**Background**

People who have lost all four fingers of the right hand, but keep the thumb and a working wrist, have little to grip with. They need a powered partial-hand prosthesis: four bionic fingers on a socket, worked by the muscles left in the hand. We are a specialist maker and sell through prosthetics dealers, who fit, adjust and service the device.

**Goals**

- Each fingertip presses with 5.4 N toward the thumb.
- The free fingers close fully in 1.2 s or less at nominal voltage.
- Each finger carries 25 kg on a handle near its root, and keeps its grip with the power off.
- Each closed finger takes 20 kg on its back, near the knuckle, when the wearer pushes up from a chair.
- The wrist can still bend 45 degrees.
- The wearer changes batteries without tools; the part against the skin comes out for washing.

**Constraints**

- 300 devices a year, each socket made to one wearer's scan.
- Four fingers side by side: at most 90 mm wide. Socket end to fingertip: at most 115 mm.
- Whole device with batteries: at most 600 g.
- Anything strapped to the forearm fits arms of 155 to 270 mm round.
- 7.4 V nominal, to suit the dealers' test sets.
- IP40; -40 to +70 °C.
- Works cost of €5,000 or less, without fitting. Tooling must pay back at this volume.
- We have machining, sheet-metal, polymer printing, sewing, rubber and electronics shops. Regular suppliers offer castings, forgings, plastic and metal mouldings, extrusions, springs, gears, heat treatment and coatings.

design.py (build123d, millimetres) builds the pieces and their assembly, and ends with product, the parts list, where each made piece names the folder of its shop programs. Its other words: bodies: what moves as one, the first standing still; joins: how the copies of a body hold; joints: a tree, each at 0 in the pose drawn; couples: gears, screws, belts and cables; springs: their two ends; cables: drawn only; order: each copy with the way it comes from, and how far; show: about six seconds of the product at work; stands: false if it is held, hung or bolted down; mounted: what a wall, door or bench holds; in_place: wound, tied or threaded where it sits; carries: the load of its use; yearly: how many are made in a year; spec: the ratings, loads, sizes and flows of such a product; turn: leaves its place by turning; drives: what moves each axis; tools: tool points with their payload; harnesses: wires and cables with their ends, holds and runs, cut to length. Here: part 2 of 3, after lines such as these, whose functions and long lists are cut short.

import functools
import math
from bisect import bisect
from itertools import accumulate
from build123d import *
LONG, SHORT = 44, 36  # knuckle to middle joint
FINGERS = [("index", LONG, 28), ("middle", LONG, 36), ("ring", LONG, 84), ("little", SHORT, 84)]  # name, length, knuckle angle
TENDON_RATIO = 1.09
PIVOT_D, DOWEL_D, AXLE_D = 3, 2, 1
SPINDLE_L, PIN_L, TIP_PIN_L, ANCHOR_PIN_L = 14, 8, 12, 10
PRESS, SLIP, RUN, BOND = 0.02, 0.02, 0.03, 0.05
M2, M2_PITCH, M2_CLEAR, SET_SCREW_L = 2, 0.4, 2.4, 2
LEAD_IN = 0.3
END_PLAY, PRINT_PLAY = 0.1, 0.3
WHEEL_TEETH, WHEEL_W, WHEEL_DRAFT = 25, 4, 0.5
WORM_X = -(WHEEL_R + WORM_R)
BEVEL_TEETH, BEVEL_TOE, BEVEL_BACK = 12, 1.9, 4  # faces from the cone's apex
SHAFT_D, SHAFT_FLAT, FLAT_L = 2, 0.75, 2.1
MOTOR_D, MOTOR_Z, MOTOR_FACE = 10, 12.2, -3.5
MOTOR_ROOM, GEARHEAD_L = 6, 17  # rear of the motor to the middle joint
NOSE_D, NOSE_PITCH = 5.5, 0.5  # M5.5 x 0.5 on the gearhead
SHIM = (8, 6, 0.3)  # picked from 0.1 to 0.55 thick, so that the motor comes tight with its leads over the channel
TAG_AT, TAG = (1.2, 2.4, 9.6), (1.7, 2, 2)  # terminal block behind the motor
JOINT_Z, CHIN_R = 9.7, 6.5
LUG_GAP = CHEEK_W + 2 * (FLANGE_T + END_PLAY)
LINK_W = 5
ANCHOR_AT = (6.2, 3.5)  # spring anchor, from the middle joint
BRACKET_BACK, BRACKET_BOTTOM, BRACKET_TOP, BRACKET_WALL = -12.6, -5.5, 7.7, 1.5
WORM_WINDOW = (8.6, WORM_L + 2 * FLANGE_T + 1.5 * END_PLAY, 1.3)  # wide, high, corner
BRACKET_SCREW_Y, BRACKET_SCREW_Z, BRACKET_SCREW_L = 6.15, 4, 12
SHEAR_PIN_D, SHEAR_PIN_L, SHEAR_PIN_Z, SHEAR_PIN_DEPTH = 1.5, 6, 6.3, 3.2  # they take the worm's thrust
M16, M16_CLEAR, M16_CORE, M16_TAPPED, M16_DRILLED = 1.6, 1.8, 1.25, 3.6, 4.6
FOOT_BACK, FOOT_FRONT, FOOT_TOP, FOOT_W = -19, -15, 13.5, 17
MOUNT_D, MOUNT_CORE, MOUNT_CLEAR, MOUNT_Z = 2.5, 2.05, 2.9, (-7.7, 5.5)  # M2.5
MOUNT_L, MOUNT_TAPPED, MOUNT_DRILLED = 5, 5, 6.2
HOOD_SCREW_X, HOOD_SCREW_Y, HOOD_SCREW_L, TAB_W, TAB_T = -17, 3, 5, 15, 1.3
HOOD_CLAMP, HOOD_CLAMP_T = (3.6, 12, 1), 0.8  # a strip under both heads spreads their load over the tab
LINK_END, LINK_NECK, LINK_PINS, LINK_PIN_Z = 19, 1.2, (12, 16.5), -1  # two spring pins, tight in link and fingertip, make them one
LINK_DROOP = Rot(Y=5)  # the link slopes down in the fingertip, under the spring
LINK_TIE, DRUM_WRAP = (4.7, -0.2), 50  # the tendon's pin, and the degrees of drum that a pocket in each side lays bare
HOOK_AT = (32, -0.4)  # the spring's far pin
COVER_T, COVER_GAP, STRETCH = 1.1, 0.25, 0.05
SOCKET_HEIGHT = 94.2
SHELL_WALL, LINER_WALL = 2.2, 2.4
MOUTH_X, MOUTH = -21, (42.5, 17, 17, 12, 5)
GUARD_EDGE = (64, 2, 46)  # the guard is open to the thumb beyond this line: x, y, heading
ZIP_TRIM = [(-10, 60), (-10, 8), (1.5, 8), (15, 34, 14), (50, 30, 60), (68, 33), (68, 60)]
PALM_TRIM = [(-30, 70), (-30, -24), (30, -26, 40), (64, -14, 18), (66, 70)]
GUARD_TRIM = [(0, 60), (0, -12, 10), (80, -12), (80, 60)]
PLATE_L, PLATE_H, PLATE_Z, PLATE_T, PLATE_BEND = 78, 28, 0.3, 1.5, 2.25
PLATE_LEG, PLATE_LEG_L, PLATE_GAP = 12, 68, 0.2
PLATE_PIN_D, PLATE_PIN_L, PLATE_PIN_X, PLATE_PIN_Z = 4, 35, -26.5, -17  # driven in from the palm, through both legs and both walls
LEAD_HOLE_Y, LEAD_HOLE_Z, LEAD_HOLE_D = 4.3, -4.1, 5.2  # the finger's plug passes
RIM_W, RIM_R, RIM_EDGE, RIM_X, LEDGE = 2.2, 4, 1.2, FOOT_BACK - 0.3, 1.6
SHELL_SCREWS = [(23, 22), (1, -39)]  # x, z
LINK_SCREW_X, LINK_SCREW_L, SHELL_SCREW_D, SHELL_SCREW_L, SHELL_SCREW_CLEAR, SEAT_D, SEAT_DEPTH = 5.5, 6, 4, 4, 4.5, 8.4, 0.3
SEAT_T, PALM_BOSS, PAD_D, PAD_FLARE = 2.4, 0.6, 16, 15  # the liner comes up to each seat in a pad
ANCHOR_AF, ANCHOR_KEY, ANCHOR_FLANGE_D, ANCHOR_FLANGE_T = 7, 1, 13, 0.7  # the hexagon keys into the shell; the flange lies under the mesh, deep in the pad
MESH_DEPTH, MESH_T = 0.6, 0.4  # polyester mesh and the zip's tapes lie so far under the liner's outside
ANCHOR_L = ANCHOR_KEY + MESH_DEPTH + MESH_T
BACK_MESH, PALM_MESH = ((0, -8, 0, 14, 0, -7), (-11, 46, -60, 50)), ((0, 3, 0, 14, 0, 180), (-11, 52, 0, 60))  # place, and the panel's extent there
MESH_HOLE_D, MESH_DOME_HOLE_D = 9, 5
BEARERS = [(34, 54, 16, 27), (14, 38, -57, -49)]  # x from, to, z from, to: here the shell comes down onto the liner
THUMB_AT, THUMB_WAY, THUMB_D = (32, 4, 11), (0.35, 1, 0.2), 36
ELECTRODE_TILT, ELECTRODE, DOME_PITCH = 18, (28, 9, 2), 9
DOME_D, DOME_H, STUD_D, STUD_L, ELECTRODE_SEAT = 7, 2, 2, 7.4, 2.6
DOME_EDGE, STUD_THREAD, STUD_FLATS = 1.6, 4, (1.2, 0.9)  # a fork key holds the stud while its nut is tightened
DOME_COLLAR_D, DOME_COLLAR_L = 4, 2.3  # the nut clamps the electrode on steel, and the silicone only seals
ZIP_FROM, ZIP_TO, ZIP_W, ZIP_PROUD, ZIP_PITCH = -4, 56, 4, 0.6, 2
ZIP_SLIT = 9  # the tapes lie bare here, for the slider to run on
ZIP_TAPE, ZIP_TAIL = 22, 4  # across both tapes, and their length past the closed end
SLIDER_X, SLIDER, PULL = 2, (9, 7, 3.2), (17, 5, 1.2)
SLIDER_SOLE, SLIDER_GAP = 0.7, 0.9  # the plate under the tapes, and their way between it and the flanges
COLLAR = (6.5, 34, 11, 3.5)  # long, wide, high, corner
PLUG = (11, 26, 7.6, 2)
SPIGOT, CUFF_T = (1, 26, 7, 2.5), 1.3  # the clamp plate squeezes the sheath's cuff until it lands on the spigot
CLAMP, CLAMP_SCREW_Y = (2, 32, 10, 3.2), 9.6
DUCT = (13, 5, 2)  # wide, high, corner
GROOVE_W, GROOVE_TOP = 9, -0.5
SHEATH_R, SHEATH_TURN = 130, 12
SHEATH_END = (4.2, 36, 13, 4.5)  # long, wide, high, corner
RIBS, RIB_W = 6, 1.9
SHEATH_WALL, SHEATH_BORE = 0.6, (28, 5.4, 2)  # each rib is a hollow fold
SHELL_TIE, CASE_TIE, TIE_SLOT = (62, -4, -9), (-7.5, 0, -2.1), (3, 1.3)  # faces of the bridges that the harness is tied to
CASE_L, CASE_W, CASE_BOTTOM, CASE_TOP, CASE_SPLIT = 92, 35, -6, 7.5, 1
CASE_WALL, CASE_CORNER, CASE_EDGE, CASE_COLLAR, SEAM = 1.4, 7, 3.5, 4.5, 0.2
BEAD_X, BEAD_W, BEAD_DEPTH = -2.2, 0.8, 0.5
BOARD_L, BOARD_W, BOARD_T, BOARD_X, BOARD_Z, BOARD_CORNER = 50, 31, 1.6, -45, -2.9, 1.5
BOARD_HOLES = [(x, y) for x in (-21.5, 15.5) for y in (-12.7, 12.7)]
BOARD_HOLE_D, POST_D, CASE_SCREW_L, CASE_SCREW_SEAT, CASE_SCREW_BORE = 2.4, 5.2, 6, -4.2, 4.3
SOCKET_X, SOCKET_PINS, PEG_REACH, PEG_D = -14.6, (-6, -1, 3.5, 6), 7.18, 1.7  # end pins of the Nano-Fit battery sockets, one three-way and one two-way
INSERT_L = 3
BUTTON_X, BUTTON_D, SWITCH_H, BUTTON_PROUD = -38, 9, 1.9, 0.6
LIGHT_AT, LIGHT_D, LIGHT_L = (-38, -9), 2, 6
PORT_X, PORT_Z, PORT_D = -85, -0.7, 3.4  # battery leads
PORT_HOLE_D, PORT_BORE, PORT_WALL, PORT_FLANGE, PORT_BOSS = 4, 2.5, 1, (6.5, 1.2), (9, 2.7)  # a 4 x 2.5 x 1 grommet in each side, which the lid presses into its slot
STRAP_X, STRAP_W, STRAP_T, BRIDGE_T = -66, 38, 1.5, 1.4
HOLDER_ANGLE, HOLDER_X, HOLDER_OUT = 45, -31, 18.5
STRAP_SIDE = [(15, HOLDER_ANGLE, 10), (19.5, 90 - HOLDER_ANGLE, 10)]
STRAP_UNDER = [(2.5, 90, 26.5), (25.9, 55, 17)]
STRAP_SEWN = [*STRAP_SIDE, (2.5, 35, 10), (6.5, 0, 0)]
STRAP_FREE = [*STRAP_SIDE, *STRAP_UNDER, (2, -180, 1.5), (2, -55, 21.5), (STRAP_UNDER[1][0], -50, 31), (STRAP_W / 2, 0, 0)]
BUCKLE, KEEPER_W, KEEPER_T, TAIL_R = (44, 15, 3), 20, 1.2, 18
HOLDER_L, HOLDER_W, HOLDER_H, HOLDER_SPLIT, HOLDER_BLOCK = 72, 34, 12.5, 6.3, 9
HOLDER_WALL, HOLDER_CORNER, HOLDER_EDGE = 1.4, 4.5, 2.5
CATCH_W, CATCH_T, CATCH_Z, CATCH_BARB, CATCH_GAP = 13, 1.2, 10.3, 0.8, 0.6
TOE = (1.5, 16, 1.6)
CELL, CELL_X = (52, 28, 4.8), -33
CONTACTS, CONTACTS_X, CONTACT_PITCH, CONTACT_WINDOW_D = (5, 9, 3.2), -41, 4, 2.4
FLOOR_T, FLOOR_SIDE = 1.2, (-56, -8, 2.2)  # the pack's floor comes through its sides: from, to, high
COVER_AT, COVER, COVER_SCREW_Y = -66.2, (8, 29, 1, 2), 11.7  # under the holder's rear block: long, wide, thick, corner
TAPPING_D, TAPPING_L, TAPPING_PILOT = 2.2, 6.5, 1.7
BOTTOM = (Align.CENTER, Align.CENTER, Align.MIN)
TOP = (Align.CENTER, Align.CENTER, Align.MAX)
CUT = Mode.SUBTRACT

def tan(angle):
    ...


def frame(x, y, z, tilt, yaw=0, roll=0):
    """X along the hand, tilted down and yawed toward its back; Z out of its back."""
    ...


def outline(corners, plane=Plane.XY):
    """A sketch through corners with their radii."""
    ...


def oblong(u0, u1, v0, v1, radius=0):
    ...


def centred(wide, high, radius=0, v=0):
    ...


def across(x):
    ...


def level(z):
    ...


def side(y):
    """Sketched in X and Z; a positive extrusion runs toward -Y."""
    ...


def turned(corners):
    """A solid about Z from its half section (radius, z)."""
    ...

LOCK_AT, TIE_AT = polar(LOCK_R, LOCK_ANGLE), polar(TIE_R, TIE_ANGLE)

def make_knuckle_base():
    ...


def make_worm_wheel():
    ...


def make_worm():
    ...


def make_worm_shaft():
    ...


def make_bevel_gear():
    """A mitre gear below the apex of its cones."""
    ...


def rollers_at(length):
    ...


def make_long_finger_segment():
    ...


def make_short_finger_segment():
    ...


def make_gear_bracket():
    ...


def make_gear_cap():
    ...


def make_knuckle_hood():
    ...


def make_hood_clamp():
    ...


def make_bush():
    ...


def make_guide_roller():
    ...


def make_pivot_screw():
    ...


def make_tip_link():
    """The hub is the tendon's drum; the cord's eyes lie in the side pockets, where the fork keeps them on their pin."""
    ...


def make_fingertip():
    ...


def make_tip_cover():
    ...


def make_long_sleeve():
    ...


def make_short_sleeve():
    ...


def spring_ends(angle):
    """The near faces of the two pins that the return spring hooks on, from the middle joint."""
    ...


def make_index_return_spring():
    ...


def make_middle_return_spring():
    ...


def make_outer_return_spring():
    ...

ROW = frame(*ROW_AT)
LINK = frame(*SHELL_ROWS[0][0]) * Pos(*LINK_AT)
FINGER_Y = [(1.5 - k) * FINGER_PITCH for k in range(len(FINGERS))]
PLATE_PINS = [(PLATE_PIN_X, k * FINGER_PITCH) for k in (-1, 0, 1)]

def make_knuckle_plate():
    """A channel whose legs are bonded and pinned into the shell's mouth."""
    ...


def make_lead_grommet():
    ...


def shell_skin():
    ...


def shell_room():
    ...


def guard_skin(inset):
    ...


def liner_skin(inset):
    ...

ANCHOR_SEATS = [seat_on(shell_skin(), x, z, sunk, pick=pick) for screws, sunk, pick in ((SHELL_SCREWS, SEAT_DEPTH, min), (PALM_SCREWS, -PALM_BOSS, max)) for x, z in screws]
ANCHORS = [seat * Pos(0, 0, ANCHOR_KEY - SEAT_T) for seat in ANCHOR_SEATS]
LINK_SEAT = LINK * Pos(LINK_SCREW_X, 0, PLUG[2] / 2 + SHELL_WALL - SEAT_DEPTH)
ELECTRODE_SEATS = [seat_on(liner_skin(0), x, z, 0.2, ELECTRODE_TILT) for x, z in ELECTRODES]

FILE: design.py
def make_shell():
    wide, high = PLATE_L + 2 * PLATE_GAP, PLATE_H + 2 * PLATE_GAP
    with BuildPart() as rim:
        extrude(outline(centred(wide + 2 * RIM_W, high + 2 * RIM_W, RIM_R + RIM_W, PLATE_Z), across(RIM_X)), MOUTH_X - RIM_X - 1)
        fillet(rim.edges().group_by(Axis.X)[-1], RIM_EDGE)
    with BuildPart() as mouth:
        extrude(outline(centred(wide, high, RIM_R, PLATE_Z), across(FOOT_BACK - PLATE_T)), 6)
        extrude(outline(centred(wide - 2 * LEDGE, high, RIM_R - 1, PLATE_Z), across(FOOT_BACK)), -PLATE_LEG - 4)
        with Locations(*((x, y, PLATE_PIN_Z + PLATE_PIN_L) for x, y in PLATE_PINS)):
            Cylinder(PLATE_PIN_D / 2, PLATE_PIN_L + 6, align=TOP)
    with BuildPart() as tunnel:
        extrude(outline(oblong(-PLUG[1] / 2 - SEAM, PLUG[1] / 2 + SEAM, -12, PLUG[2] / 2, PLUG[3]), across(PLUG[0] + 0.5)), -PLUG[0] - 2)
        extrude(outline([(PLUG[0], GROOVE_TOP - 0.5), (PLUG[0], -12), (45, -12), (45, -5), (30, GROOVE_TOP - 2), (PLUG[0] + 4, GROOVE_TOP - 2, 6)], Plane.XZ), GROOVE_W / 2, both=True)
    with BuildPart() as bearers:
        for bearer in BEARERS:
            extrude(outline(oblong(*bearer, 3), Plane.XZ), 40)
        add(liner_skin(-END_PLAY), mode=CUT)
    with BuildPart() as room:
        add(shell_room())
        add(bearers.part, mode=CUT)
        with Locations(*(seat * Pos(0, 0, -SEAT_T) for seat in ANCHOR_SEATS)):
            Cylinder(PAD_D / 2, 2 * SEAT_T, align=BOTTOM, mode=CUT)
        with Locations(*(seat * Pos(s * DOME_PITCH / 2, 0, ELECTRODE[2] + END_PLAY) for seat in ELECTRODE_SEATS for s in (1, -1))):
            Box(SHELL_WALL, ELECTRODE[1], 15, align=BOTTOM, mode=CUT)  # ribs hold the electrodes against the skin
        with Locations(LINK * Pos(SHELL_TIE)):
            Box(4, TIE_SLOT[0] + 4, 15, align=BOTTOM, mode=CUT)
            with Locations((0, 0, CASE_WALL)):
                Box(5, *TIE_SLOT, align=BOTTOM)
    with BuildPart() as shell:
        add(shell_skin())
        add(guard_skin(0))
        add(ROW * rim.part)
        add(room.part, mode=CUT)
        add(guard_skin(SHELL_WALL), mode=CUT)
        add(ROW * mouth.part, mode=CUT)
        add(LINK * tunnel.part, mode=CUT)
        # Trimmed clear of the zip, the ball of the thumb and the thumb
        extrude(outline(ZIP_TRIM, Plane.XZ), 50, both=True, mode=CUT)
        extrude(outline(PALM_TRIM, side(GUARD_EDGE[1] + 2)), -50, mode=CUT)
        extrude(Pos(*GUARD_EDGE[:2]) * Rot(Z=GUARD_EDGE[2]) * outline(GUARD_TRIM, Plane.XZ), -22, mode=CUT)
        # Screw seats, flat outside and inside
        with Locations(*ANCHOR_SEATS[len(SHELL_SCREWS):]):
            Cone(PAD_D / 2 + SEAT_T, PAD_D / 2, SEAT_T - END_PLAY, align=TOP)
        with Locations(*ANCHOR_SEATS):
            with Locations((0, 0, -SEAT_T)):
                Cylinder(PAD_D / 2 + 0.5, 2, align=TOP, mode=CUT)
        with BuildSketch(*(Plane(place) for place in ANCHORS)):
            RegularPolygon((ANCHOR_AF + PRINT_PLAY) / 2, 6, major_radius=False)
        extrude(amount=-2 * ANCHOR_KEY, mode=CUT)
        with Locations(LINK_SEAT):
            Cylinder(SEAT_D / 2 - 0.2, 1, align=TOP)
        with Locations(*ANCHOR_SEATS, LINK_SEAT):
            Cylinder(SEAT_D / 2, 3, align=BOTTOM, mode=CUT)
            Cylinder(SHELL_SCREW_CLEAR / 2, 8, mode=CUT)
    return shell.part


@functools.cache
def padded_skin(inset):
    deep = PAD_D / 2
    with BuildPart() as padded:
        add(liner_skin(inset))
        with Locations(*(seat * Pos(0, 0, -SEAT_T - inset) for seat in ANCHOR_SEATS)):
            Cone(PAD_D / 2 - inset + deep * tan(PAD_FLARE), PAD_D / 2 - inset, deep, align=TOP)
    return padded.part


def liner_body():
    """The liner's outside, with its pads and openings."""
    with BuildPart() as body:
        add(padded_skin(0))
        for seat in ELECTRODE_SEATS:
            extrude(seat * outline(centred(ELECTRODE[0] + 1, ELECTRODE[1] + 1, 3)), -2)
            extrude(seat * outline(centred(ELECTRODE[0] + 2, ELECTRODE[1] + 2, 3.5)), 3, mode=CUT)
            with Locations(seat):
                with GridLocations(DOME_PITCH, 0, 3, 1):
                    Cylinder(DOME_COLLAR_D / 2 - 2 * STRETCH, 2 * ELECTRODE_SEAT + 1, mode=CUT)
        with BuildSketch(Plane(THUMB_AT, z_dir=THUMB_WAY)):
            Circle(THUMB_D / 2)
        extrude(amount=40, mode=CUT)
        extrude(outline(oblong(-20, ZIP_TO, 20, 60), Plane.XZ), ZIP_SLIT / 2, both=True, mode=CUT)
    return body.part


def liner_form():
    """The room for the hand, smooth under the anchors, with flat seats for the domes."""
    with BuildPart() as form:
        add(liner_skin(LINER_WALL))
        for seat in ELECTRODE_SEATS:
            extrude(seat * outline(centred(ELECTRODE[0], ELECTRODE[1], 3), level(-ELECTRODE_SEAT)), 2, mode=CUT)
            extrude(seat * outline(centred(ELECTRODE[0] - 1, ELECTRODE[1] - 1, 2.5), level(-ELECTRODE_SEAT)), -3)
    return form.part


MESH_HOLES = [*((place * Pos(0, 0, -ANCHOR_L), MESH_HOLE_D) for place in ANCHORS), *((seat * Pos(k * DOME_PITCH, 0, 0), MESH_DOME_HOLE_D) for seat in ELECTRODE_SEATS for k in (-1, 0, 1))]


@functools.cache
def mesh_panel(place, extent):
    """It runs from the cuff over the anchors' flanges, so that the hand hangs in cloth and the silicone can't stretch or tear."""
    home = frame(*place).inverse()
    with BuildPart() as panel:
        add(home * padded_skin(MESH_DEPTH))
        extrude(outline(oblong(*extent)), 40, mode=Mode.INTERSECT)
        add(home * padded_skin(MESH_DEPTH + MESH_T), mode=CUT)
        for hole, d in MESH_HOLES:
            with Locations(home * hole):
                Cylinder(d / 2, 2 * LINER_WALL, mode=CUT)
    return panel.part


def make_back_mesh():
    return mesh_panel(*BACK_MESH)


def make_palm_mesh():
    return mesh_panel(*PALM_MESH)


@functools.cache
def zip_tapes():
    with BuildPart() as tapes:
        add(liner_skin(MESH_DEPTH))
        extrude(outline(oblong(ZIP_FROM - 1, ZIP_TO + ZIP_TAIL, 15, 60), Plane.XZ), ZIP_TAPE / 2, both=True, mode=Mode.INTERSECT)
        add(liner_skin(MESH_DEPTH + MESH_T), mode=CUT)
    return tapes.part


def make_liner():
    """Moulded over its mesh, the anchors and the zip's tapes."""
    with BuildPart() as liner:
        add(liner_body())
        add(liner_form(), mode=CUT)
        add([zip_tapes(), frame(*BACK_MESH[0]) * make_back_mesh(), frame(*PALM_MESH[0]) * make_palm_mesh()], mode=CUT)
        with Locations(*ANCHORS):
            add(anchor_blank(), mode=CUT)
    return liner.part


def anchor_blank():
    with BuildPart() as blank:
        with BuildSketch():
            RegularPolygon(ANCHOR_AF / 2, 6, major_radius=False)
        extrude(amount=-ANCHOR_L)
        with Locations((0, 0, -ANCHOR_L)):
            Cylinder(ANCHOR_FLANGE_D / 2, ANCHOR_FLANGE_T, align=TOP)
        fillet(blank.edges().sort_by(Axis.Z)[0], LEAD_IN)
    return blank.part


def make_liner_anchor():
    with BuildPart() as anchor:
        add(anchor_blank())
        chamfer(anchor.edges().group_by(Axis.Z)[-1], 0.15)
        Hole(SHELL_SCREW_D / 2)
    return anchor.part


DOME = [(0, STUD_L), (STUD_D / 2 - LEAD_IN, STUD_L), (STUD_D / 2, STUD_L - LEAD_IN), (STUD_D / 2, DOME_COLLAR_L), (DOME_COLLAR_D / 2, DOME_COLLAR_L), (DOME_COLLAR_D / 2, 0, 0.3),
        (DOME_D / 2, 0), (DOME_D / 2, -DOME_H, DOME_EDGE), (0, -DOME_H)]


def make_electrode_dome():
    with BuildPart() as dome:
        revolve(outline(DOME, Plane.XZ), Axis.Z)
        with Locations((0, 0, STUD_L)):
            with GridLocations(0, STUD_FLATS[0] + STUD_D, 1, 2):
                Box(2 * STUD_D, STUD_D, STUD_FLATS[1], align=TOP, mode=CUT)
    return dome.part


# ---- Wrist link and band pieces

SHEATH = LINK * Pos(-COLLAR[0], 0, 0)
SHEATH_AXIS = Axis((0, -SHEATH_R, 0), (0, 0, 1))
SHEATH_L = SHEATH_R * math.radians(SHEATH_TURN)


def along_sheath(distance):
    return Pos(0, -SHEATH_R) * Rot(Z=math.degrees(distance / SHEATH_R)) * Pos(0, SHEATH_R)


CLAMP_HOLES = [(0, s * CLAMP_SCREW_Y) for s in (1, -1)]
CLAMP_SEAT = SPIGOT[0] + CLAMP[0] - CASE_SCREW_L
CUFF = Rot(Y=90)  # an end of the sheath: Z into it, Y across the arm


def cuff_face(wide, high, corner, z=0, grown=0):
    return outline(centred(high + 2 * grown, wide + 2 * grown, corner + grown), level(z))


def spigot():
    with BuildPart() as part:
        extrude(cuff_face(*SPIGOT[1:]), SPIGOT[0])
    return part.part


def clamp_bores(deep):
    with BuildPart() as bores:
        with Locations(*((x, y, CLAMP_SEAT) for x, y in CLAMP_HOLES)):
            Cylinder(M2_CLEAR / 2, CASE_SCREW_L, align=BOTTOM)
            Cylinder(CASE_SCREW_BORE / 2, deep, align=TOP)
    return bores.part


def make_sheath_clamp():
    with BuildPart() as clamp:
        extrude(cuff_face(*CLAMP[1:]), CLAMP[0])
        extrude(cuff_face(*DUCT, grown=SEAM), CLAMP[0], mode=CUT)
        with Locations(*CLAMP_HOLES):
            Hole(M2 / 2)
    return clamp.part


def make_link_end():
    """The harness slides through it, down a ramp and under the screw."""
    cuff = Pos(-COLLAR[0], 0) * Rot(Z=180) * CUFF
    ramp = [(-COLLAR[0], DUCT[1] / 2), (-COLLAR[0], -DUCT[1] / 2), (-3, -COLLAR[2] / 2), (20, -COLLAR[2] / 2), (20, GROOVE_TOP), (3, GROOVE_TOP, 6), (-3.5, DUCT[1] / 2)]
    with BuildPart() as end:
        extrude(outline(centred(*COLLAR[1:]), Plane.YZ), -COLLAR[0])
        extrude(outline(centred(*PLUG[1:]), Plane.YZ), PLUG[0])
        chamfer(end.edges().group_by(Axis.X)[-1], 0.4)
        add(cuff * spigot())
        extrude(outline(centred(*DUCT), across(-5)), -10, mode=CUT)
        extrude(outline(ramp, Plane.XZ), GROOVE_W / 2, both=True, mode=CUT)
        add(cuff * clamp_bores(COLLAR[0] + PLUG[0]), mode=CUT)
        with Locations((LINK_SCREW_X, 0)):
            Hole((SHELL_SCREW_D + 1) / 2)
    return end.part


def sheath_stretch(start, long, wide, high, corner, edge=0):
    with BuildPart() as stretch:
        revolve(outline(centred(wide, high, corner), Plane.YZ), SHEATH_AXIS, math.degrees(long / SHEATH_R))
        if edge:
            ends = [f for f in stretch.faces().filter_by(GeomType.PLANE) if abs(f.normal_at().Z) < 0.5]
            fillet([e for f in ends for e in f.edges()], edge)
    return along_sheath(start) * stretch.part


FOLD_GAP = (SHEATH_L - 2 * SHEATH_END[0] - RIBS * RIB_W) / (RIBS + 1)
FOLDS = [SHEATH_END[0] + FOLD_GAP + k * (FOLD_GAP + RIB_W) for k in range(RIBS)]
SHEATH_CUFFS = [Rot(Z=180) * CUFF, along_sheath(SHEATH_L) * CUFF]


def sheath_fold(start, inset):
    _, wide, high, corner = SHEATH_END
    return sheath_stretch(start + inset, RIB_W - 2 * inset, wide - 0.6 - 2 * inset, high - 0.6 - 2 * inset, corner - inset, 0.8 - inset)


def sheath_body():
    wide, high, corner = SHEATH_BORE
    with BuildPart() as body:
        add(sheath_stretch(1, SHEATH_L - 2, wide + 2 * SHEATH_WALL, high + 2 * SHEATH_WALL, corner + SHEATH_WALL))
        for start in (0, SHEATH_L - SHEATH_END[0]):
            add(sheath_stretch(start, *SHEATH_END, 1))
        for start in FOLDS:
            add(sheath_fold(start, 0))
    return body.part


def sheath_bore(past):
    with BuildPart() as bore:
        add(sheath_stretch(2.5, SHEATH_L - 5, *SHEATH_BORE))
        for start in FOLDS:
            add(sheath_fold(start, SHEATH_WALL))
        for cuff in SHEATH_CUFFS:
            extrude(cuff * cuff_face(*CLAMP[1:], CUFF_T, END_PLAY), SPIGOT[0] + CLAMP[0] + END_PLAY - CUFF_T)
            extrude(cuff * cuff_face(*SPIGOT[1:], CUFF_T), -CUFF_T - past)
    return bore.part


def make_wrist_sheath():
    """A bellows: it draws out by 24 mm as the wrist bends 45 degrees."""
    with BuildPart() as sheath:
        add(sheath_body())
        add(sheath_bore(1), mode=CUT)
    return sheath.part


def strap_bridge(x, z, wide):
    """A loop under a floor at z, which the strap is threaded through."""
    half, deep = STRAP_W / 2 + 0.5, STRAP_T + 0.1
    with BuildPart() as bridge:
        extrude(outline([(x - half - 4, z), (x - half - 2, z - deep - BRIDGE_T, 1.5), (x + half + 2, z - deep - BRIDGE_T, 1.5), (x + half + 4, z)], Plane.XZ), wide / 2, both=True)
        extrude(outline(oblong(x - half, x + half, z - deep, z), Plane.XZ), wide, both=True, mode=CUT)
    return bridge.part


def case_body(inset, front=0):
    back, half, corner = inset - CASE_L, CASE_W / 2 - inset, CASE_CORNER - inset
    with BuildPart() as body:
        extrude(outline([(back, -half, corner), (front, -half), (front, half), (back, half, corner)], level(CASE_BOTTOM + inset)), CASE_TOP - CASE_BOTTOM - 2 * inset)
        for layer, radius in ((-1, CASE_EDGE), (0, CASE_WALL + 0.6)):
            fillet([e for e in body.edges().group_by(Axis.Z)[layer] if e.center().X < front - 1], radius - inset)
    return body.part


POSTS = [(BOARD_X + x, y) for x, y in BOARD_HOLES]
PORTS = [Pos(PORT_X, s * CASE_W / 2, PORT_Z) * Rot(X=-90 * s) for s in (1, -1)]


def case_walls(front, inside_front):
    """With a flat of the grommet's thickness at each port."""
    with BuildPart() as walls:
        add(case_body(0, front))
        with Locations(*PORTS):
            Cylinder(PORT_BOSS[0] / 2, PORT_BOSS[1], align=TOP)
        add(case_body(CASE_WALL, inside_front), mode=CUT)
        with Locations(*(port * Pos(0, 0, -PORT_WALL) for port in PORTS)):
            Cylinder(PORT_FLANGE[0] / 2 + PRINT_PLAY, PORT_BOSS[1], align=TOP, mode=CUT)
    return walls.part


def make_controller_housing():
    with BuildPart() as bead:
        extrude(outline(centred(50, 30), across(BEAD_X)), BEAD_W / 2, both=True)
        add(case_body(BEAD_DEPTH), mode=CUT)
    with BuildPart() as housing:
        add(case_walls(0, 1 - CASE_COLLAR))
        extrude(outline(oblong(-CASE_L - 1, -CASE_COLLAR, CASE_SPLIT, 20), Plane.XZ), CASE_W, both=True, mode=CUT)
        add(bead.part, mode=CUT)
        add(CUFF * spigot())
        extrude(outline(centred(*DUCT), Plane.YZ), CASE_COLLAR, both=True, mode=CUT)
        add(CUFF * clamp_bores(1), mode=CUT)
        # A bridge for the harness's tie
        floor = CASE_BOTTOM + CASE_WALL
        with Locations((*CASE_TIE[:2], floor)):
            Box(TIE_SLOT[0] + 3, 4, CASE_TIE[2] - floor, align=BOTTOM)
            Box(TIE_SLOT[0], 4, TIE_SLOT[1], align=BOTTOM, mode=CUT)
        # A tongue that locates the lid
        inside = CASE_WALL - CASE_L
        tongue = [(inside - 0.5, CASE_SPLIT - 3), (inside + 1.2, CASE_SPLIT - 1.5), (inside + 1.2, CASE_SPLIT + 2), (inside + 0.4, CASE_SPLIT + 2), (inside + SEAM, CASE_SPLIT), (inside - 0.5, CASE_SPLIT)]
        extrude(outline(tongue, Plane.XZ), 9, both=True)
        add(strap_bridge(STRAP_X, CASE_BOTTOM, 16))
        with Locations(*((x, y, BOARD_Z) for x, y in POSTS)):
            Cone(POST_D / 2 + 1.2, POST_D / 2, BOARD_Z - CASE_BOTTOM - 1, align=TOP)
            Hole(BOARD_HOLE_D / 2, 5)
        with Locations(*((x, y, CASE_SCREW_SEAT) for x, y in POSTS)):
            Cylinder(CASE_SCREW_BORE / 2, 5, align=TOP, mode=CUT)
        extrude(outline(oblong(PORT_X - PORT_HOLE_D / 2, PORT_X + PORT_HOLE_D / 2, PORT_Z - PORT_HOLE_D / 2, 10, PORT_HOLE_D / 2), Plane.XZ), CASE_W, both=True, mode=CUT)
    return housing.part


def make_controller_lid():
    board_top = BOARD_Z + BOARD_T
    with BuildPart() as lid:
        add(case_walls(-CASE_COLLAR - SEAM, 0))
        split(bisect_by=level(CASE_SPLIT + SEAM))
        with Locations(*((x, y, board_top) for x, y in POSTS)):
            Cylinder(POST_D / 2, CASE_TOP - board_top - 1, align=BOTTOM)
            Cylinder(1.5, INSERT_L + 1.5, align=BOTTOM, mode=CUT)
        with Locations((*LIGHT_AT, CASE_TOP - 1)):
            Cylinder(LIGHT_D, 3, align=TOP)
            Hole((LIGHT_D + 2 * BOND) / 2)
        with Locations((BUTTON_X, 0)):
            Hole(BUTTON_D / 2 + SEAM, 20)
    return lid.part


def make_power_button():
    """A silicone key: its skirt is caught under the lid, and its stem stands on the switch."""
    under, top, foot = CASE_TOP - CASE_WALL - PRINT_PLAY, CASE_TOP + BUTTON_PROUD, BOARD_Z + BOARD_T + SWITCH_H
    skirt = BUTTON_D / 2 + 1.5
    return turned([(0, foot), (1.4, foot), (1.8, under - 0.8), (skirt, under - 0.8), (skirt, under), (BUTTON_D / 2, under), (BUTTON_D / 2, top, 0.8), (0, top)])


def make_control_board():
    with BuildPart() as board:
        with BuildSketch():
            RectangleRounded(BOARD_L, BOARD_W, BOARD_CORNER)
            with Locations(*BOARD_HOLES):
                Circle(BOARD_HOLE_D / 2, mode=CUT)
            with Locations(*((SOCKET_X - PEG_REACH, y) for y in SOCKET_PINS)):
                Circle(PEG_D / 2, mode=CUT)
        extrude(amount=BOARD_T)
    return board.part


PACK_BACK = HOLDER_BLOCK - HOLDER_L
HOLDER_PORT = (PORT_X - HOLDER_X, HOLDER_WALL + PORT_D / 2 + 0.2)
COVER_SCREWS = [(COVER_AT, s * COVER_SCREW_Y) for s in (1, -1)]


def holder_body():
    with BuildPart() as body:
        extrude(outline(oblong(-HOLDER_L, 0, -HOLDER_W / 2, HOLDER_W / 2, HOLDER_CORNER)), HOLDER_H)
        fillet(body.edges().group_by(Axis.Z)[-1], HOLDER_EDGE)
        fillet(body.edges().group_by(Axis.Z)[0], HOLDER_WALL)
    return body.part


def holder_room(z, inset=0):
    half = HOLDER_W / 2 - HOLDER_WALL - 0.3 - inset
    return outline(oblong(PACK_BACK + HOLDER_WALL + SEAM + inset, -4 - inset, -half, half, 2 - inset), level(z))

def battery_holder(s):
    """The pack's toe goes under the rear block, its floor drops into the well, and the catch at the wrist end snaps over its ledge.
    The one port faces the controller, and the lead is potted in it."""
    barb = -CATCH_T - SEAM - CATCH_BARB
    catch = [(-CATCH_T, HOLDER_WALL), (0, HOLDER_WALL), (0, CATCH_Z - 1), (1.6, CATCH_Z + 1, 0.5), (1.6, CATCH_Z + 2.2, 0.5), (-CATCH_T + 0.3, CATCH_Z + 2.2),
             (barb, CATCH_Z + 0.4), (barb, CATCH_Z), (-CATCH_T, CATCH_Z)]
    with BuildPart() as holder:
        add(holder_body())
        extrude(outline(oblong(PACK_BACK, 5, HOLDER_SPLIT, 20), Plane.XZ), HOLDER_W, both=True, mode=CUT)
        extrude(holder_room(HOLDER_WALL), HOLDER_H, mode=CUT)
        extrude(outline(oblong(HOLDER_WALL - HOLDER_L, PACK_BACK + 3, HOLDER_WALL, HOLDER_SPLIT + TOE[2] + PRINT_PLAY), Plane.XZ), TOE[1] / 2 + SEAM, both=True, mode=CUT)
        extrude(outline(oblong(-CATCH_T - 1, 5, HOLDER_WALL, 20), Plane.XZ), CATCH_W / 2 + CATCH_GAP, both=True, mode=CUT)
        extrude(outline(catch, Plane.XZ), CATCH_W / 2, both=True)
        add(strap_bridge(STRAP_X - HOLDER_X, 0, 10))
        with BuildSketch(Plane.XZ):
            with Locations(HOLDER_PORT):
                Circle(PORT_D / 2)
        extrude(amount=s * HOLDER_W, mode=CUT)
        with Locations((CONTACTS_X, 0, HOLDER_WALL)):  # two ribs locate the contact block
            with GridLocations(0, CONTACTS[1] + 1.4, 1, 2):
                Box(CONTACTS[0], 1.2, 1.5, align=BOTTOM)
        long, wide, thick, corner = COVER
        extrude(Pos(COVER_AT, 0) * outline(centred(long + 2 * SEAM, wide + 2 * SEAM, corner + SEAM)), thick, mode=CUT)
        extrude(Pos(COVER_AT, 0) * outline(centred(long + 2 * SEAM, TOE[1] + 2 * SEAM)), HOLDER_WALL, mode=CUT)
        with Locations(*COVER_SCREWS):
            Cylinder(TAPPING_PILOT / 2, TAPPING_L + 1, align=BOTTOM, mode=CUT)
    return holder.part


def make_battery_holder():
    return battery_holder(1)


def make_mirrored_battery_holder():
    return battery_holder(-1)


def make_holder_cover():
    """It shuts the hatch through which the toe's pocket is cleaned out."""
    with BuildPart() as cover:
        extrude(Pos(COVER_AT, 0) * outline(centred(*COVER[:2], COVER[3])), COVER[2])
        with Locations(*COVER_SCREWS):
            Hole(M2_CLEAR / 2)
    return cover.part


def floor_sides(grown=0):
    start, end, high = FLOOR_SIDE
    return outline(oblong(start - grown, end + grown, HOLDER_SPLIT, HOLDER_SPLIT + high + grown), Plane.XZ)


def make_battery_floor():
    """Bonded into the case. The cell's pads lie at the bottom of two windows, and its thermistor's, for the charging dock, in a third."""
    inside = HOLDER_H - HOLDER_WALL - CELL[2] - SEAM
    with BuildPart() as floor:
        extrude(holder_room(inside - FLOOR_T, SEAM), HOLDER_SPLIT + FLOOR_SIDE[2] + FLOOR_T - inside)
        extrude(floor_sides(), HOLDER_W / 2, both=True)
        extrude(Pos(CELL_X, 0) * outline(centred(CELL[0] + 2 * PRINT_PLAY, CELL[1] + SEAM), level(inside)), CELL[2], mode=CUT)
        with Locations(*((CONTACTS_X, s * CONTACT_PITCH / 2) for s in (1, -1)), (CONTACTS_X + CONTACT_PITCH, 0)):
            Hole(CONTACT_WINDOW_D / 2, HOLDER_H)
    return floor.part


def make_battery_case():
    with BuildPart() as case:
        add(holder_body())
        extrude(outline([(PACK_BACK + SEAM, HOLDER_SPLIT), (5, HOLDER_SPLIT), (5, 20), (PACK_BACK + 2, 20)], Plane.XZ), HOLDER_W, both=True, mode=Mode.INTERSECT)
        extrude(holder_room(HOLDER_H - HOLDER_WALL), -HOLDER_H, mode=CUT)
        extrude(outline(oblong(PACK_BACK - TOE[0], PACK_BACK + 1, HOLDER_SPLIT, HOLDER_SPLIT + TOE[2]), Plane.XZ), TOE[1] / 2, both=True)
        extrude(floor_sides(SEAM), HOLDER_W, both=True, mode=CUT)
        ledge = -CATCH_T - SEAM
        notch = [(ledge, 0), (5, 0), (5, 20), (ledge - 1.4, 20), (ledge - 1.4, CATCH_Z - PRINT_PLAY), (ledge, CATCH_Z - PRINT_PLAY)]
        extrude(outline(notch, Plane.XZ), CATCH_W / 2 + SEAM, both=True, mode=CUT)
    return case.part


def strap_walk(steps):
    """Places along the strap's outer face: where each flat starts, and where its bend starts."""
    here, places = Pos(), []
    for flat, angle, radius in steps:
        bend = here * Pos(0, flat, 0)
        centre = -radius - STRAP_T if angle > 0 else radius
        places.append((here, bend, bend * Pos(0, 0, centre)))
        here = places[-1][2] * Rot(X=-angle) * Pos(0, 0, -centre)
    return places


def strap_run(steps, section, first=0):
    """A section led along the strap, from the flat of one of its steps on."""
    with BuildPart() as run:
        for (flat, angle, _), (start, bend, centre) in list(zip(steps, strap_walk(steps)))[first:]:
            extrude(start * section, -flat)
            if angle:
                revolve(bend * section, Axis((0, 0, 0), (-angle, 0, 0)).located(centre), abs(angle))
    return run.part


def make_strap():
    """Drawn for an arm of 212 mm round. The tail lets out to 270, and takes up to 155, where it is trimmed."""
    section = outline(oblong(-STRAP_W / 2, STRAP_W / 2, -STRAP_T, 0), Plane.XZ)
    tail = (Rot(Z=180) * strap_walk(STRAP_FREE)[-1][1] * Pos(0, 0, -STRAP_T / 2)).position
    with BuildPart() as strap:
        add(strap_run(STRAP_SEWN, section))
        add(Rot(Z=180) * strap_run(STRAP_FREE, section))
        fillet(strap.faces().sort_by_distance(tail)[0].edges().sort_by(SortBy.LENGTH)[:2], TAIL_R)
    return strap.part


# ---- Bought parts


def gear_motor(length):
    rear = length - MOTOR_ROOM
    with BuildPart() as motor:
        radius, face, joint = MOTOR_D / 2, MOTOR_FACE + SHIM[2], MOTOR_FACE + GEARHEAD_L
        nose, bore = MOTOR_FACE - BRACKET_WALL, (SHAFT_D + RUN) / 2
        section = [(nose, bore), (nose, NOSE_D / 2), (face, NOSE_D / 2), (face, radius), (joint - 0.2, radius), (joint, radius - 0.2), (joint + 0.2, radius),
                   (rear - LEAD_IN, radius), (rear, radius - LEAD_IN), (rear, 0), (MOTOR_FACE + 5, 0), (MOTOR_FACE + 5, bore)]
        revolve(outline(section), Axis.X)
        with Locations((rear + TAG[0] / 2, TAG_AT[1], TAG_AT[2] - MOTOR_Z)):
            Box(*TAG, align=BOTTOM)
    return motor.part


def make_gear_motor_shaft():
    start = WORM_X + BEVEL_TOE
    with BuildPart() as shaft:
        with BuildSketch(across(start)):
            Circle(SHAFT_D / 2)
        extrude(amount=MOTOR_FACE + 5 - RUN - start)
        extrude(outline(oblong(start, start + FLAT_L + SHIM[2], -2, 2), level(SHAFT_FLAT)), 2, mode=CUT)
    return shaft.part


def dowel(d, long):
    with BuildPart() as pin:
        Cylinder(d / 2, long, align=BOTTOM)
        chamfer(pin.edges().filter_by(GeomType.CIRCLE), d / 10)
    return pin.part


def screw(d, long, head_d, head_h, edge, key):
    with BuildPart() as part:
        Cylinder(head_d / 2, head_h, align=BOTTOM)
        fillet(part.edges().group_by(Axis.Z)[-1], edge)
        Cylinder(d / 2, long, align=TOP)
        with BuildSketch(level(head_h)):
            RegularPolygon(key / 2, 6, major_radius=False)
        extrude(amount=-head_h / 2, mode=CUT)
    return part.part


def button_screw(d, long, head_d, head_h, key):
    with BuildPart() as part:
        with BuildSketch(Plane.XZ):
            with BuildLine():
                rim, crown = (head_d / 2, 0.15 * head_h), (0.2 * head_d, head_h)
                Polyline(crown, (0, head_h), (0, -long), (d / 2, -long), (d / 2, 0), (head_d / 2, 0), rim)
                RadiusArc(crown, rim, 0.6 * head_d)
            make_face()
        revolve(axis=Axis.Z)
        with BuildSketch(level(head_h)):
            RegularPolygon(key / 2, 6, major_radius=False)
        extrude(amount=-0.6 * head_h, mode=CUT)
    return part.part


def make_hood_screw():
    """Slotted, M1.6 with a 2.5 mm head."""
    with BuildPart() as part:
        Cylinder(1.25, 0.9, align=BOTTOM)
        fillet(part.edges().group_by(Axis.Z)[-1], 0.3)
        with Locations((0, 0, 0.9)):
            Box(5, 0.4, 0.9, mode=CUT)
        Cylinder(M16 / 2, HOOD_SCREW_L, align=TOP)
        chamfer(part.edges().group_by(Axis.Z)[0], 0.2)
    return part.part


def make_set_screw():
    with BuildPart() as part:
        Cylinder(M2 / 2, SET_SCREW_L, align=TOP)
        chamfer(part.edges().group_by(Axis.Z)[0], 0.25)
        with BuildSketch():
            RegularPolygon(0.45, 6, major_radius=False)
        extrude(amount=-0.8, mode=CUT)
    return part.part


def bored(d, bore, z0, z1):
    return turned(oblong(bore / 2, d / 2, z0, z1))


def make_dome_nut():
    with BuildPart() as nut:
        with BuildSketch():
            RegularPolygon(2, 6, major_radius=False)
            Circle(STUD_D / 2, mode=CUT)
        extrude(amount=1.6)
    return nut.part


def make_electrode():
    with BuildPart() as electrode:
        with BuildSketch():
            RectangleRounded(*ELECTRODE[:2], 2.5)
            with GridLocations(DOME_PITCH, 0, 3, 1):
                Circle(STUD_D / 2 + 0.1, mode=CUT)
        extrude(amount=ELECTRODE[2])
    return electrode.part


def crest(x):
    """The height of the liner along the zip."""
    return max(point.Z for point, _ in liner_skin(0).find_intersection_points(Axis((x, 0, 0), (0, 0, 1))))


def zip_line():
    return [(x, crest(x)) for x in range(ZIP_FROM, ZIP_TO + 1, ZIP_PITCH)]


def zip_chain():
    line = zip_line()
    with BuildPart() as chain:
        add(zip_tapes())
        extrude(outline([*((x, z - MESH_DEPTH - 2 * MESH_T) for x, z in line), *((x, z + ZIP_PROUD) for x, z in line[::-1])], Plane.XZ), ZIP_W / 2, both=True)
    return chain.part


def make_zip():
    slope = math.degrees(math.atan2(crest(SLIDER_X + 4) - crest(SLIDER_X - 4), 8))
    slider = Pos(SLIDER_X, 0, crest(SLIDER_X) + 0.2) * Rot(Y=-slope)
    with BuildPart() as fastener:
        add(zip_chain())
        with Locations(*((x, 0, z + ZIP_PROUD) for x, z in zip_line()[6:-1])):
            Box(0.5, ZIP_W, 0.8, mode=CUT)
        extrude(slider * outline(centred(*SLIDER[:2], 2.5), level(-MESH_DEPTH)), SLIDER[2] / 2 + MESH_DEPTH)
        extrude(slider * outline(centred(*SLIDER[:2], 2.5), level(-MESH_DEPTH - SLIDER_GAP)), -SLIDER_SOLE)
        extrude(slider * outline(oblong(-SLIDER[0] / 2 + 0.5, SLIDER[0] / 2 - 1, -2, SLIDER[2] + 1, 1.2), Plane.XZ), 1, both=True)
        pull = slider * Pos(-2, 0, SLIDER[2] - PULL[2]) * Rot(Y=2)
        with BuildSketch(Plane(pull)):
            with Locations((PULL[0] / 2 - 1, 0)):
                RectangleRounded(*PULL[:2], 1.5)
            with Locations((PULL[0] - 5, 0)):
                SlotOverall(4, 2, mode=CUT)
        extrude(amount=PULL[2])
    return fastener.part


def make_power_switch():
    with BuildPart() as switch:
        Box(4.2, 2.8, SWITCH_H - 0.5, align=BOTTOM)
        Cylinder(0.8, SWITCH_H, align=BOTTOM)
    return switch.part


def make_port_grommet():
    bore, groove, flange, thick = PORT_BORE / 2, PORT_HOLE_D / 2, PORT_FLANGE[0] / 2, PORT_FLANGE[1]
    half = [(bore, thick, 0.2 * thick), (flange, thick, 0.4 * thick), (flange, 0, 0.4 * thick), (groove, 0)]
    return turned([*half, *((r, -PORT_WALL - z, *edge) for r, z, *edge in half[::-1])])


def make_light_pipe():
    with BuildPart() as pipe:
        Cylinder(LIGHT_D / 2, LIGHT_L, align=TOP)
    return pipe.part


def make_cell():
    with BuildPart() as cell:
        Box(*CELL, align=TOP)
        fillet(cell.edges().filter_by(Axis.X), 1.5)
    return cell.part


def make_battery_contacts():
    """The spring pins are drawn pushed in by the cell."""
    with BuildPart() as block:
        Box(*CONTACTS, align=BOTTOM)
        with GridLocations(0, CONTACT_PITCH, 1, 2):
            Cylinder(0.6, HOLDER_H - 2 * HOLDER_WALL - CELL[2], align=BOTTOM)
    return block.part


def make_buckle():
    """Origin in the bar that the strap turns round."""
    wide, long, thick = BUCKLE
    with BuildPart() as buckle:
        extrude(outline(oblong(thick / 2 - long, thick / 2, -thick / 2, thick / 2, thick / 2), Plane.YZ), wide / 2, both=True)
        extrude(outline(oblong(-STRAP_W / 2 - 0.5, STRAP_W / 2 + 0.5, -5.5, 0)), thick, both=True, mode=CUT)
        Cylinder(thick / 2, wide, rotation=(0, 90, 0))
    return buckle.part


def make_hook_and_loop():
    """Self-mating tape along the strap's whole free length; only the stretch that is closed is drawn"""
    section = outline(oblong(3 - STRAP_W / 2, STRAP_W / 2 - 3, 0, BUCKLE[2]), Plane.XZ)
    (_, _, centre), (start, _, _) = strap_walk(STRAP_FREE)[2:4]
    with BuildPart() as pad:
        add(strap_run(STRAP_FREE[:4], section, 3))
        revolve(start * section, Axis.X.located(centre), -STRAP_FREE[-2][1])
    return pad.part


def make_strap_keeper():
    wide, high = STRAP_W - STRETCH, 2 * STRAP_T + BUCKLE[2] - STRETCH
    with BuildPart() as keeper:
        extrude(outline(centred(wide + 2 * KEEPER_T, high + 2 * KEEPER_T, KEEPER_T + 0.8), Plane.XZ), KEEPER_W / 2, both=True)
        Box(wide, KEEPER_W, high, mode=CUT)
    return keeper.part


def spring_pin(d, long):
    """ISO 8752: over size when free, and drawn sprung shut"""
    with BuildPart() as pin:
        add(dowel(d, long))
        Hole(0.3 * d)
        extrude(outline(oblong(0, d, -d / 20, d / 20)), long, mode=CUT)
    return pin.part


def make_cover_screw():
    with BuildPart() as part:
        Cylinder(2.1, 1.8, align=BOTTOM)
        fillet(part.edges().group_by(Axis.Z)[-1], 0.8)
        with Locations((0, 0, 1.8)):
            with PolarLocations(0, 2, angular_range=180):
                Box(2.2, 0.5, 1, align=TOP, mode=CUT)
        add(turned([(0, 0), (TAPPING_D / 2, 0), (TAPPING_D / 2, 1.8 - TAPPING_L), (0.2, -TAPPING_L), (0, -TAPPING_L)]))
    return part.part


# ---- Where everything stands

SOCKET = Pos(0, 0, SOCKET_HEIGHT)
PLATE = SOCKET * ROW
WRIST = SOCKET * LINK
BAND = SOCKET * SHEATH * along_sheath(SHEATH_L)
STRAP = BAND * Pos(STRAP_X, 0, CASE_BOTTOM)
SEATS = [SOCKET * seat for seat in ANCHOR_SEATS]
SITES = [SOCKET * seat for seat in ELECTRODE_SEATS]
CUFFS = [SOCKET * SHEATH * cuff for cuff in SHEATH_CUFFS]
DOMES = [site * Pos(k * DOME_PITCH, 0, 0) for site in SITES for k in (-1, 0, 1)]
STRAP_CORNER = STRAP_SIDE[0][0] + (STRAP_SIDE[0][2] + STRAP_T) * tan(HOLDER_ANGLE / 2)
HOLDERS = [BAND * Pos(HOLDER_X, s * STRAP_CORNER, CASE_BOTTOM) * Rot(X=-s * HOLDER_ANGLE) * Pos(0, s * HOLDER_OUT, 0) for s in (1, -1)]
FREE_END = [[STRAP * Rot(Z=180) * place for place in places] for places in strap_walk(STRAP_FREE)]

EACH, SIDES = range(len(FINGERS)), (1, -1)
NAMES, LENGTHS, ANGLES = zip(*FINGERS)
BASES = [PLATE * Pos(0, y, 0) for y in FINGER_Y]
GROMMETS = [place * Pos(FOOT_BACK - PLATE_T, LEAD_HOLE_Y, LEAD_HOLE_Z) * Rot(Y=90) for place in BASES]
SEGMENTS = [BASES[k] * Rot(Y=ANGLES[k]) for k in EACH]
JOINTS = [SEGMENTS[k] * Pos(LENGTHS[k], 0, JOINT_Z) for k in EACH]
TIPS = [JOINTS[k] * Rot(Y=TENDON_RATIO * ANGLES[k]) for k in EACH]
LINKS = [place * LINK_DROOP for place in TIPS]
WORMS = [SEGMENTS[k] * Pos(WORM_X, 0, 0) * Rot(Z=WHEEL_TEETH * ANGLES[k]) for k in EACH]
MOTORS = [SEGMENTS[k] * Pos(0, 0, MOTOR_Z) for k in EACH]
OUTPUTS = [MOTORS[k] * Rot(X=WHEEL_TEETH * ANGLES[k] + 180 / BEVEL_TEETH) for k in EACH]


def at(place, x=0, y=0, z=0):
    return [round(v, 4) for v in (place * Pos(x, y, z)).position]


def way(place, x=0, y=0, z=0):
    return [round(v, 6) for v in (place * Pos(x, y, z)).position - place.position]


def crosswise(place, xz, long):
    """A pin along Y, centred on the finger."""
    return place * Pos(xz[0], long / 2, xz[1]) * Rot(X=90)


def spring_place(k):
    near, far = spring_ends(ANGLES[k])
    return JOINTS[k] * Plane(near, (0, 1, 0), far - near).location


if __name__ == "__main__":
    base, wheel, worm, worm_shaft, bevel = make_knuckle_base(), make_worm_wheel(), make_worm(), make_worm_shaft(), make_bevel_gear()
    long_segment, long_sleeve, long_motor, motor_shaft = make_long_finger_segment(), make_long_sleeve(), gear_motor(LONG), make_gear_motor_shaft()
    bracket, cap, hood, hood_clamp, bush, roller = make_gear_bracket(), make_gear_cap(), make_knuckle_hood(), make_hood_clamp(), make_bush(), make_guide_roller()
    link, fingertip, cover, outer_spring = make_tip_link(), make_fingertip(), make_tip_cover(), make_outer_return_spring()
    spindle, pivot, pin, axle = dowel(PIVOT_D, SPINDLE_L), make_pivot_screw(), dowel(DOWEL_D, PIN_L), dowel(AXLE_D, PIN_L)
    set_screw, shim, tip_pin, anchor_pin = make_set_screw(), bored(*SHIM[:2], 0, SHIM[2]), spring_pin(DOWEL_D, TIP_PIN_L), dowel(SHEAR_PIN_D, ANCHOR_PIN_L)
    bracket_screw, hood_screw, shear_pin = screw(M16, BRACKET_SCREW_L, 3, 1.6, 0.15, 1.5), make_hood_screw(), dowel(SHEAR_PIN_D, SHEAR_PIN_L)
    mount_screw, case_screw = screw(MOUNT_D, MOUNT_L, 4.5, 2.5, 0.25, 2), screw(2, CASE_SCREW_L, 3.8, 2, 0.2, 1.5)
    shell_screw, link_screw = (button_screw(SHELL_SCREW_D, long, 7.6, 2.2, 2.5) for long in (SHELL_SCREW_L, LINK_SCREW_L))
    lid_insert, port_grommet = bored(3, 2, -INSERT_L, 0), make_port_grommet()
    anchor, dome, electrode, washer, nut = make_liner_anchor(), make_electrode_dome(), make_electrode(), bored(5, 2.2, 0, 0.5), make_dome_nut()
    battery_case, cell, contacts, grommet = make_battery_case(), make_cell(), make_battery_contacts(), make_lead_grommet()
    plate_pin, clamp, battery_floor, holder_cover, cover_screw = spring_pin(PLATE_PIN_D, PLATE_PIN_L), make_sheath_clamp(), make_battery_floor(), make_holder_cover(), make_cover_screw()
    assembly = Compound(children=[
        SOCKET * make_shell(),  # Shell-1
        PLATE * make_knuckle_plate(),  # Knuckle plate-1
        *[PLATE * Pos(x, y, PLATE_PIN_Z) * plate_pin for x, y in PLATE_PINS],  # Plate pin
        SOCKET * make_liner(),  # Liner-1
        SOCKET * make_zip(),  # Zip-1
        SOCKET * frame(*BACK_MESH[0]) * make_back_mesh(),  # Back mesh-1
        SOCKET * frame(*PALM_MESH[0]) * make_palm_mesh(),  # Palm mesh-1
        *[SOCKET * place * anchor for place in ANCHORS],  # Liner anchor
        *[seat * shell_screw for seat in SEATS],  # Shell screw
        SOCKET * LINK_SEAT * link_screw,  # Link screw-1
        *[site * electrode for site in SITES],  # Electrode
        *[place * Pos(0, 0, -DOME_COLLAR_L) * dome for place in DOMES],  # Electrode dome
        *[place * Pos(0, 0, ELECTRODE[2]) * washer for place in DOMES],  # Lock washer
        *[place * Pos(0, 0, ELECTRODE[2] + 0.5) * nut for place in DOMES],  # Dome nut
        *[place * base for place in BASES],  # Knuckle base
        *[place * Pos(FOOT_BACK - PLATE_T, 0, z) * Rot(Y=-90) * mount_screw for place in BASES for z in MOUNT_Z],  # Base screw
        *[place * grommet for place in GROMMETS],  # Lead grommet
        *[place * Rot(X=90) * wheel for place in BASES],  # Worm wheel
        *[crosswise(place, (0, 0), SPINDLE_L) * spindle for place in BASES],  # Spindle
        *[place * Pos(PIVOT_D / 2 + SET_SCREW_L, 0, 0) * Rot(Y=90) * set_screw for place in BASES],  # Set screw
        *[crosswise(place, LOCK_AT, PIN_L) * pin for place in BASES],  # Wheel pin
        *[place * hood for place in BASES],  # Knuckle hood
        *[place * Pos(HOOD_SCREW_X, 0, FOOT_TOP + TAB_T) * hood_clamp for place in BASES],  # Hood clamp
        *[place * Pos(HOOD_SCREW_X, s * HOOD_SCREW_Y, FOOT_TOP + TAB_T + HOOD_CLAMP_T) * hood_screw for place in BASES for s in SIDES],  # Hood screw
        *[place * long_segment for place in SEGMENTS[:3]],  # Long finger segment
        SEGMENTS[3] * make_short_finger_segment(),  # Short finger segment-1
        *[place * long_sleeve for place in SEGMENTS[:3]],  # Long sleeve
        SEGMENTS[3] * make_short_sleeve(),  # Short sleeve-1
        *[place * long_motor for place in MOTORS[:3]],  # Gear motor
        MOTORS[3] * gear_motor(SHORT),  # Short gear motor-1
        *[place * motor_shaft for place in OUTPUTS[:3]],  # Gear motor shaft
        OUTPUTS[3] * motor_shaft,  # Short gear motor shaft-1
        *[place * Pos(MOTOR_FACE, 0, 0) * Rot(Y=90) * shim for place in MOTORS],  # Motor shim
        *[place * bracket for place in SEGMENTS],  # Gear bracket
        *[place * Pos(BRACKET_BACK, s * BRACKET_SCREW_Y, BRACKET_SCREW_Z) * Rot(Y=-90) * bracket_screw for place in SEGMENTS for s in SIDES],  # Bracket screw
        *[place * Pos(MOTOR_FACE - SHEAR_PIN_L / 2, s * BRACKET_SCREW_Y, SHEAR_PIN_Z) * Rot(Y=90) * shear_pin for place in SEGMENTS for s in SIDES],  # Bracket pin
        *[place * Pos(MOTOR_FACE, 0, BRACKET_TOP) * Rot(Y=-45) * cap for place in SEGMENTS],  # Gear cap
        *[place * Pos(WORM_X, 0, 0) * Rot(Y=-90) * bevel for place in OUTPUTS],  # Bevel gear
        *[place * Pos(0, 0, MOTOR_Z) * bevel for place in WORMS],  # Bevel gear
        *[place * worm for place in WORMS],  # Worm
        *[place * worm_shaft for place in WORMS],  # Worm shaft
        *[place * Pos(WORM_X, 0, s * WORM_WINDOW[1] / 2) * Rot(X=90 - 90 * s) * bush for place in SEGMENTS for s in SIDES],  # Bush
        *[place * Pos(0, s * LUG_GAP / 2, 0) * Rot(X=-90 * s) * bush for place in SEGMENTS for s in SIDES],  # Bush
        *[place * Pos(0, s * LINK_W / 2, 0) * Rot(X=90 * s) * bush for place in LINKS for s in SIDES],  # Bush
        *[crosswise(SEGMENTS[k], xz, 0) * roller for k in EACH for xz in rollers_at(LENGTHS[k])],  # Guide roller
        *[crosswise(SEGMENTS[k], xz, PIN_L) * axle for k in EACH for xz in rollers_at(LENGTHS[k])],  # Roller pin
        *[place * Rot(X=-90) * pivot for place in JOINTS],  # Pivot screw
        *[crosswise(place, ANCHOR_AT, ANCHOR_PIN_L) * anchor_pin for place in JOINTS],  # Anchor pin
        *[place * link for place in LINKS],  # Tip link
        *[crosswise(place, LINK_TIE, SHEAR_PIN_L) * shear_pin for place in LINKS],  # Tendon pin
        *[place * fingertip for place in TIPS],  # Fingertip
        *[place * cover for place in TIPS],  # Tip cover
        *[crosswise(place, (x, LINK_PIN_Z), TIP_PIN_L) * tip_pin for place in LINKS for x in LINK_PINS],  # Tip pin
        *[crosswise(place, HOOK_AT, PIN_L) * axle for place in TIPS],  # Hook pin
        spring_place(0) * make_index_return_spring(),  # Index return spring-1
        spring_place(1) * make_middle_return_spring(),  # Middle return spring-1
        *[spring_place(k) * outer_spring for k in (2, 3)],  # Outer return spring
        WRIST * make_link_end(),  # Link end-1
        WRIST * Pos(LINK_SCREW_X, 0, PLUG[2] / 2) * bored(SHELL_SCREW_D + 1, SHELL_SCREW_D, -4, 0),  # Link insert-1
        SOCKET * SHEATH * make_wrist_sheath(),  # Wrist sheath-1
        *[cuff * Pos(0, 0, SPIGOT[0]) * clamp for cuff in CUFFS],  # Sheath clamp
        *[cuff * Pos(x, y, CLAMP_SEAT) * Rot(X=180) * case_screw for cuff in CUFFS for x, y in CLAMP_HOLES],  # Clamp screw
        BAND * make_controller_housing(),  # Controller housing-1
        BAND * make_controller_lid(),  # Controller lid-1
        BAND * Pos(BOARD_X, 0, BOARD_Z) * make_control_board(),  # Control board-1
        BAND * Pos(BUTTON_X, 0, BOARD_Z + BOARD_T) * make_power_switch(),  # Power switch-1
        BAND * Pos(BUTTON_X, 0, 0) * make_power_button(),  # Power button-1
        BAND * Pos(*LIGHT_AT, CASE_TOP) * make_light_pipe(),  # Light pipe-1
        *[BAND * Pos(x, y, BOARD_Z + BOARD_T) * Rot(X=180) * lid_insert for x, y in POSTS],  # Lid insert
        *[BAND * Pos(x, y, CASE_SCREW_SEAT) * Rot(X=180) * case_screw for x, y in POSTS],  # Housing screw
        *[BAND * port * port_grommet for port in PORTS],  # Port grommet
        HOLDERS[0] * make_battery_holder(),  # Battery holder-1
        HOLDERS[1] * make_mirrored_battery_holder(),  # Mirrored battery holder-1
        *[place * battery_case for place in HOLDERS],  # Battery case
        *[place * battery_floor for place in HOLDERS],  # Battery floor
        *[place * holder_cover for place in HOLDERS],  # Holder cover
        *[place * Pos(x, y) * Rot(X=180) * cover_screw for place in HOLDERS for x, y in COVER_SCREWS],  # Cover screw
        *[place * Pos(CELL_X, 0, HOLDER_H - HOLDER_WALL) * cell for place in HOLDERS],  # Battery cell
        *[place * Pos(CONTACTS_X, 0, HOLDER_WALL) * contacts for place in HOLDERS],  # Battery contacts
        STRAP * make_strap(),  # Strap-1
        FREE_END[4][2] * Rot(Z=180) * make_buckle(),  # Buckle-1
        STRAP * Rot(Z=180) * make_hook_and_loop(),  # Hook and loop-1
        FREE_END[3][0] * Pos(0, STRAP_UNDER[1][0] / 2, BUCKLE[2] / 2) * make_strap_keeper(),  # Strap keeper-1
    ])


# ---- The product


def one(name, k):
    return f"{name}-{k + 1}"


def two(name, k, first=0):
    return [f"{name}-{first + 2 * k + n}" for n in (1, 2)]


def every(name, count):
    return [one(name, k) for k in range(count)]


def put(copies, direction, travel):
    return {"put": copies if isinstance(copies, list) else [copies], "from": direction, "travel": travel}


def thread(male, d, pitch, start, end):
    return {"male": male, "d": d, "pitch": pitch, "from": list(start), "to": list(end)}


SEGMENT_COPIES = [*every("Long finger segment", 3), "Short finger segment-1"]
SLEEVE_COPIES = [*every("Long sleeve", 3), "Short sleeve-1"]
MOTOR_COPIES = [*every("Gear motor", 3), "Short gear motor-1"]
OUTPUT_COPIES = [*every("Gear motor shaft", 3), "Short gear motor shaft-1"]
SPRING_COPIES = ["Index return spring-1", "Middle return spring-1", *every("Outer return spring", 2)]
HOLDER_COPIES = ["Battery holder-1", "Mirrored battery holder-1"]
LINER_INSERTS = ["Zip-1", "Back mesh-1", "Palm mesh-1", *every("Liner anchor", 4)]
WORM_BUSHES, LUG_BUSHES, LINK_BUSHES = ([two("Bush", k, first) for k in EACH] for first in (0, 8, 16))


def finger_bodies(k):
    return {
        f"{NAMES[k]} finger": [SEGMENT_COPIES[k], SLEEVE_COPIES[k], MOTOR_COPIES[k], *WORM_BUSHES[k], *LUG_BUSHES[k], *two("Bracket screw", k), *two("Guide roller", k),
                               *two("Roller pin", k), *two("Bracket pin", k), *(one(name, k) for name in ("Gear bracket", "Gear cap", "Motor shim", "Pivot screw", "Anchor pin"))],
        f"{NAMES[k]} tip": [*(one(name, k) for name in ("Tip link", "Tendon pin", "Fingertip", "Tip cover", "Hook pin")), *LINK_BUSHES[k], *two("Tip pin", k), SPRING_COPIES[k]],  # the spring spans the joint
        f"{NAMES[k]} worm": [one("Worm", k), one("Worm shaft", k), one("Bevel gear", k + 4)],
        f"{NAMES[k]} output": [OUTPUT_COPIES[k], one("Bevel gear", k)],
    }


def finger_joins(k):
    segment, base, link = SEGMENT_COPIES[k], one("Knuckle base", k), one("Tip link", k)
    # The silicone sleeve and cover are stretched on, and the grommet is squeezed in
    pressed = [(one("Worm shaft", k), one("Worm", k)),
               *((bush, one("Gear bracket", k)) for bush in WORM_BUSHES[k]), *((bush, segment) for bush in LUG_BUSHES[k]), *((bush, link) for bush in LINK_BUSHES[k]),
               (SLEEVE_COPIES[k], segment), (one("Tip cover", k), one("Fingertip", k)), (one("Lead grommet", k), "Knuckle plate-1"),
               *((pin, wall) for pin in two("Tip pin", k) for wall in (link, one("Fingertip", k)))]
    bonded = [(one("Bevel gear", k), OUTPUT_COPIES[k]), (one("Bevel gear", k + 4), one("Worm shaft", k)), (one("Gear cap", k), one("Gear bracket", k)),
              (one("Hook pin", k), one("Fingertip", k)), *((pin, segment) for pin in two("Roller pin", k) + two("Bracket pin", k)),
              (one("Wheel pin", k), base), (one("Anchor pin", k), segment), (one("Tendon pin", k), link),
              (MOTOR_COPIES[k], one("Gear bracket", k))]  # threadlocker on the nose takes the gearhead's reaction both ways
    return [*([*pair, "press"] for pair in pressed), *([*pair, "glue"] for pair in bonded)]
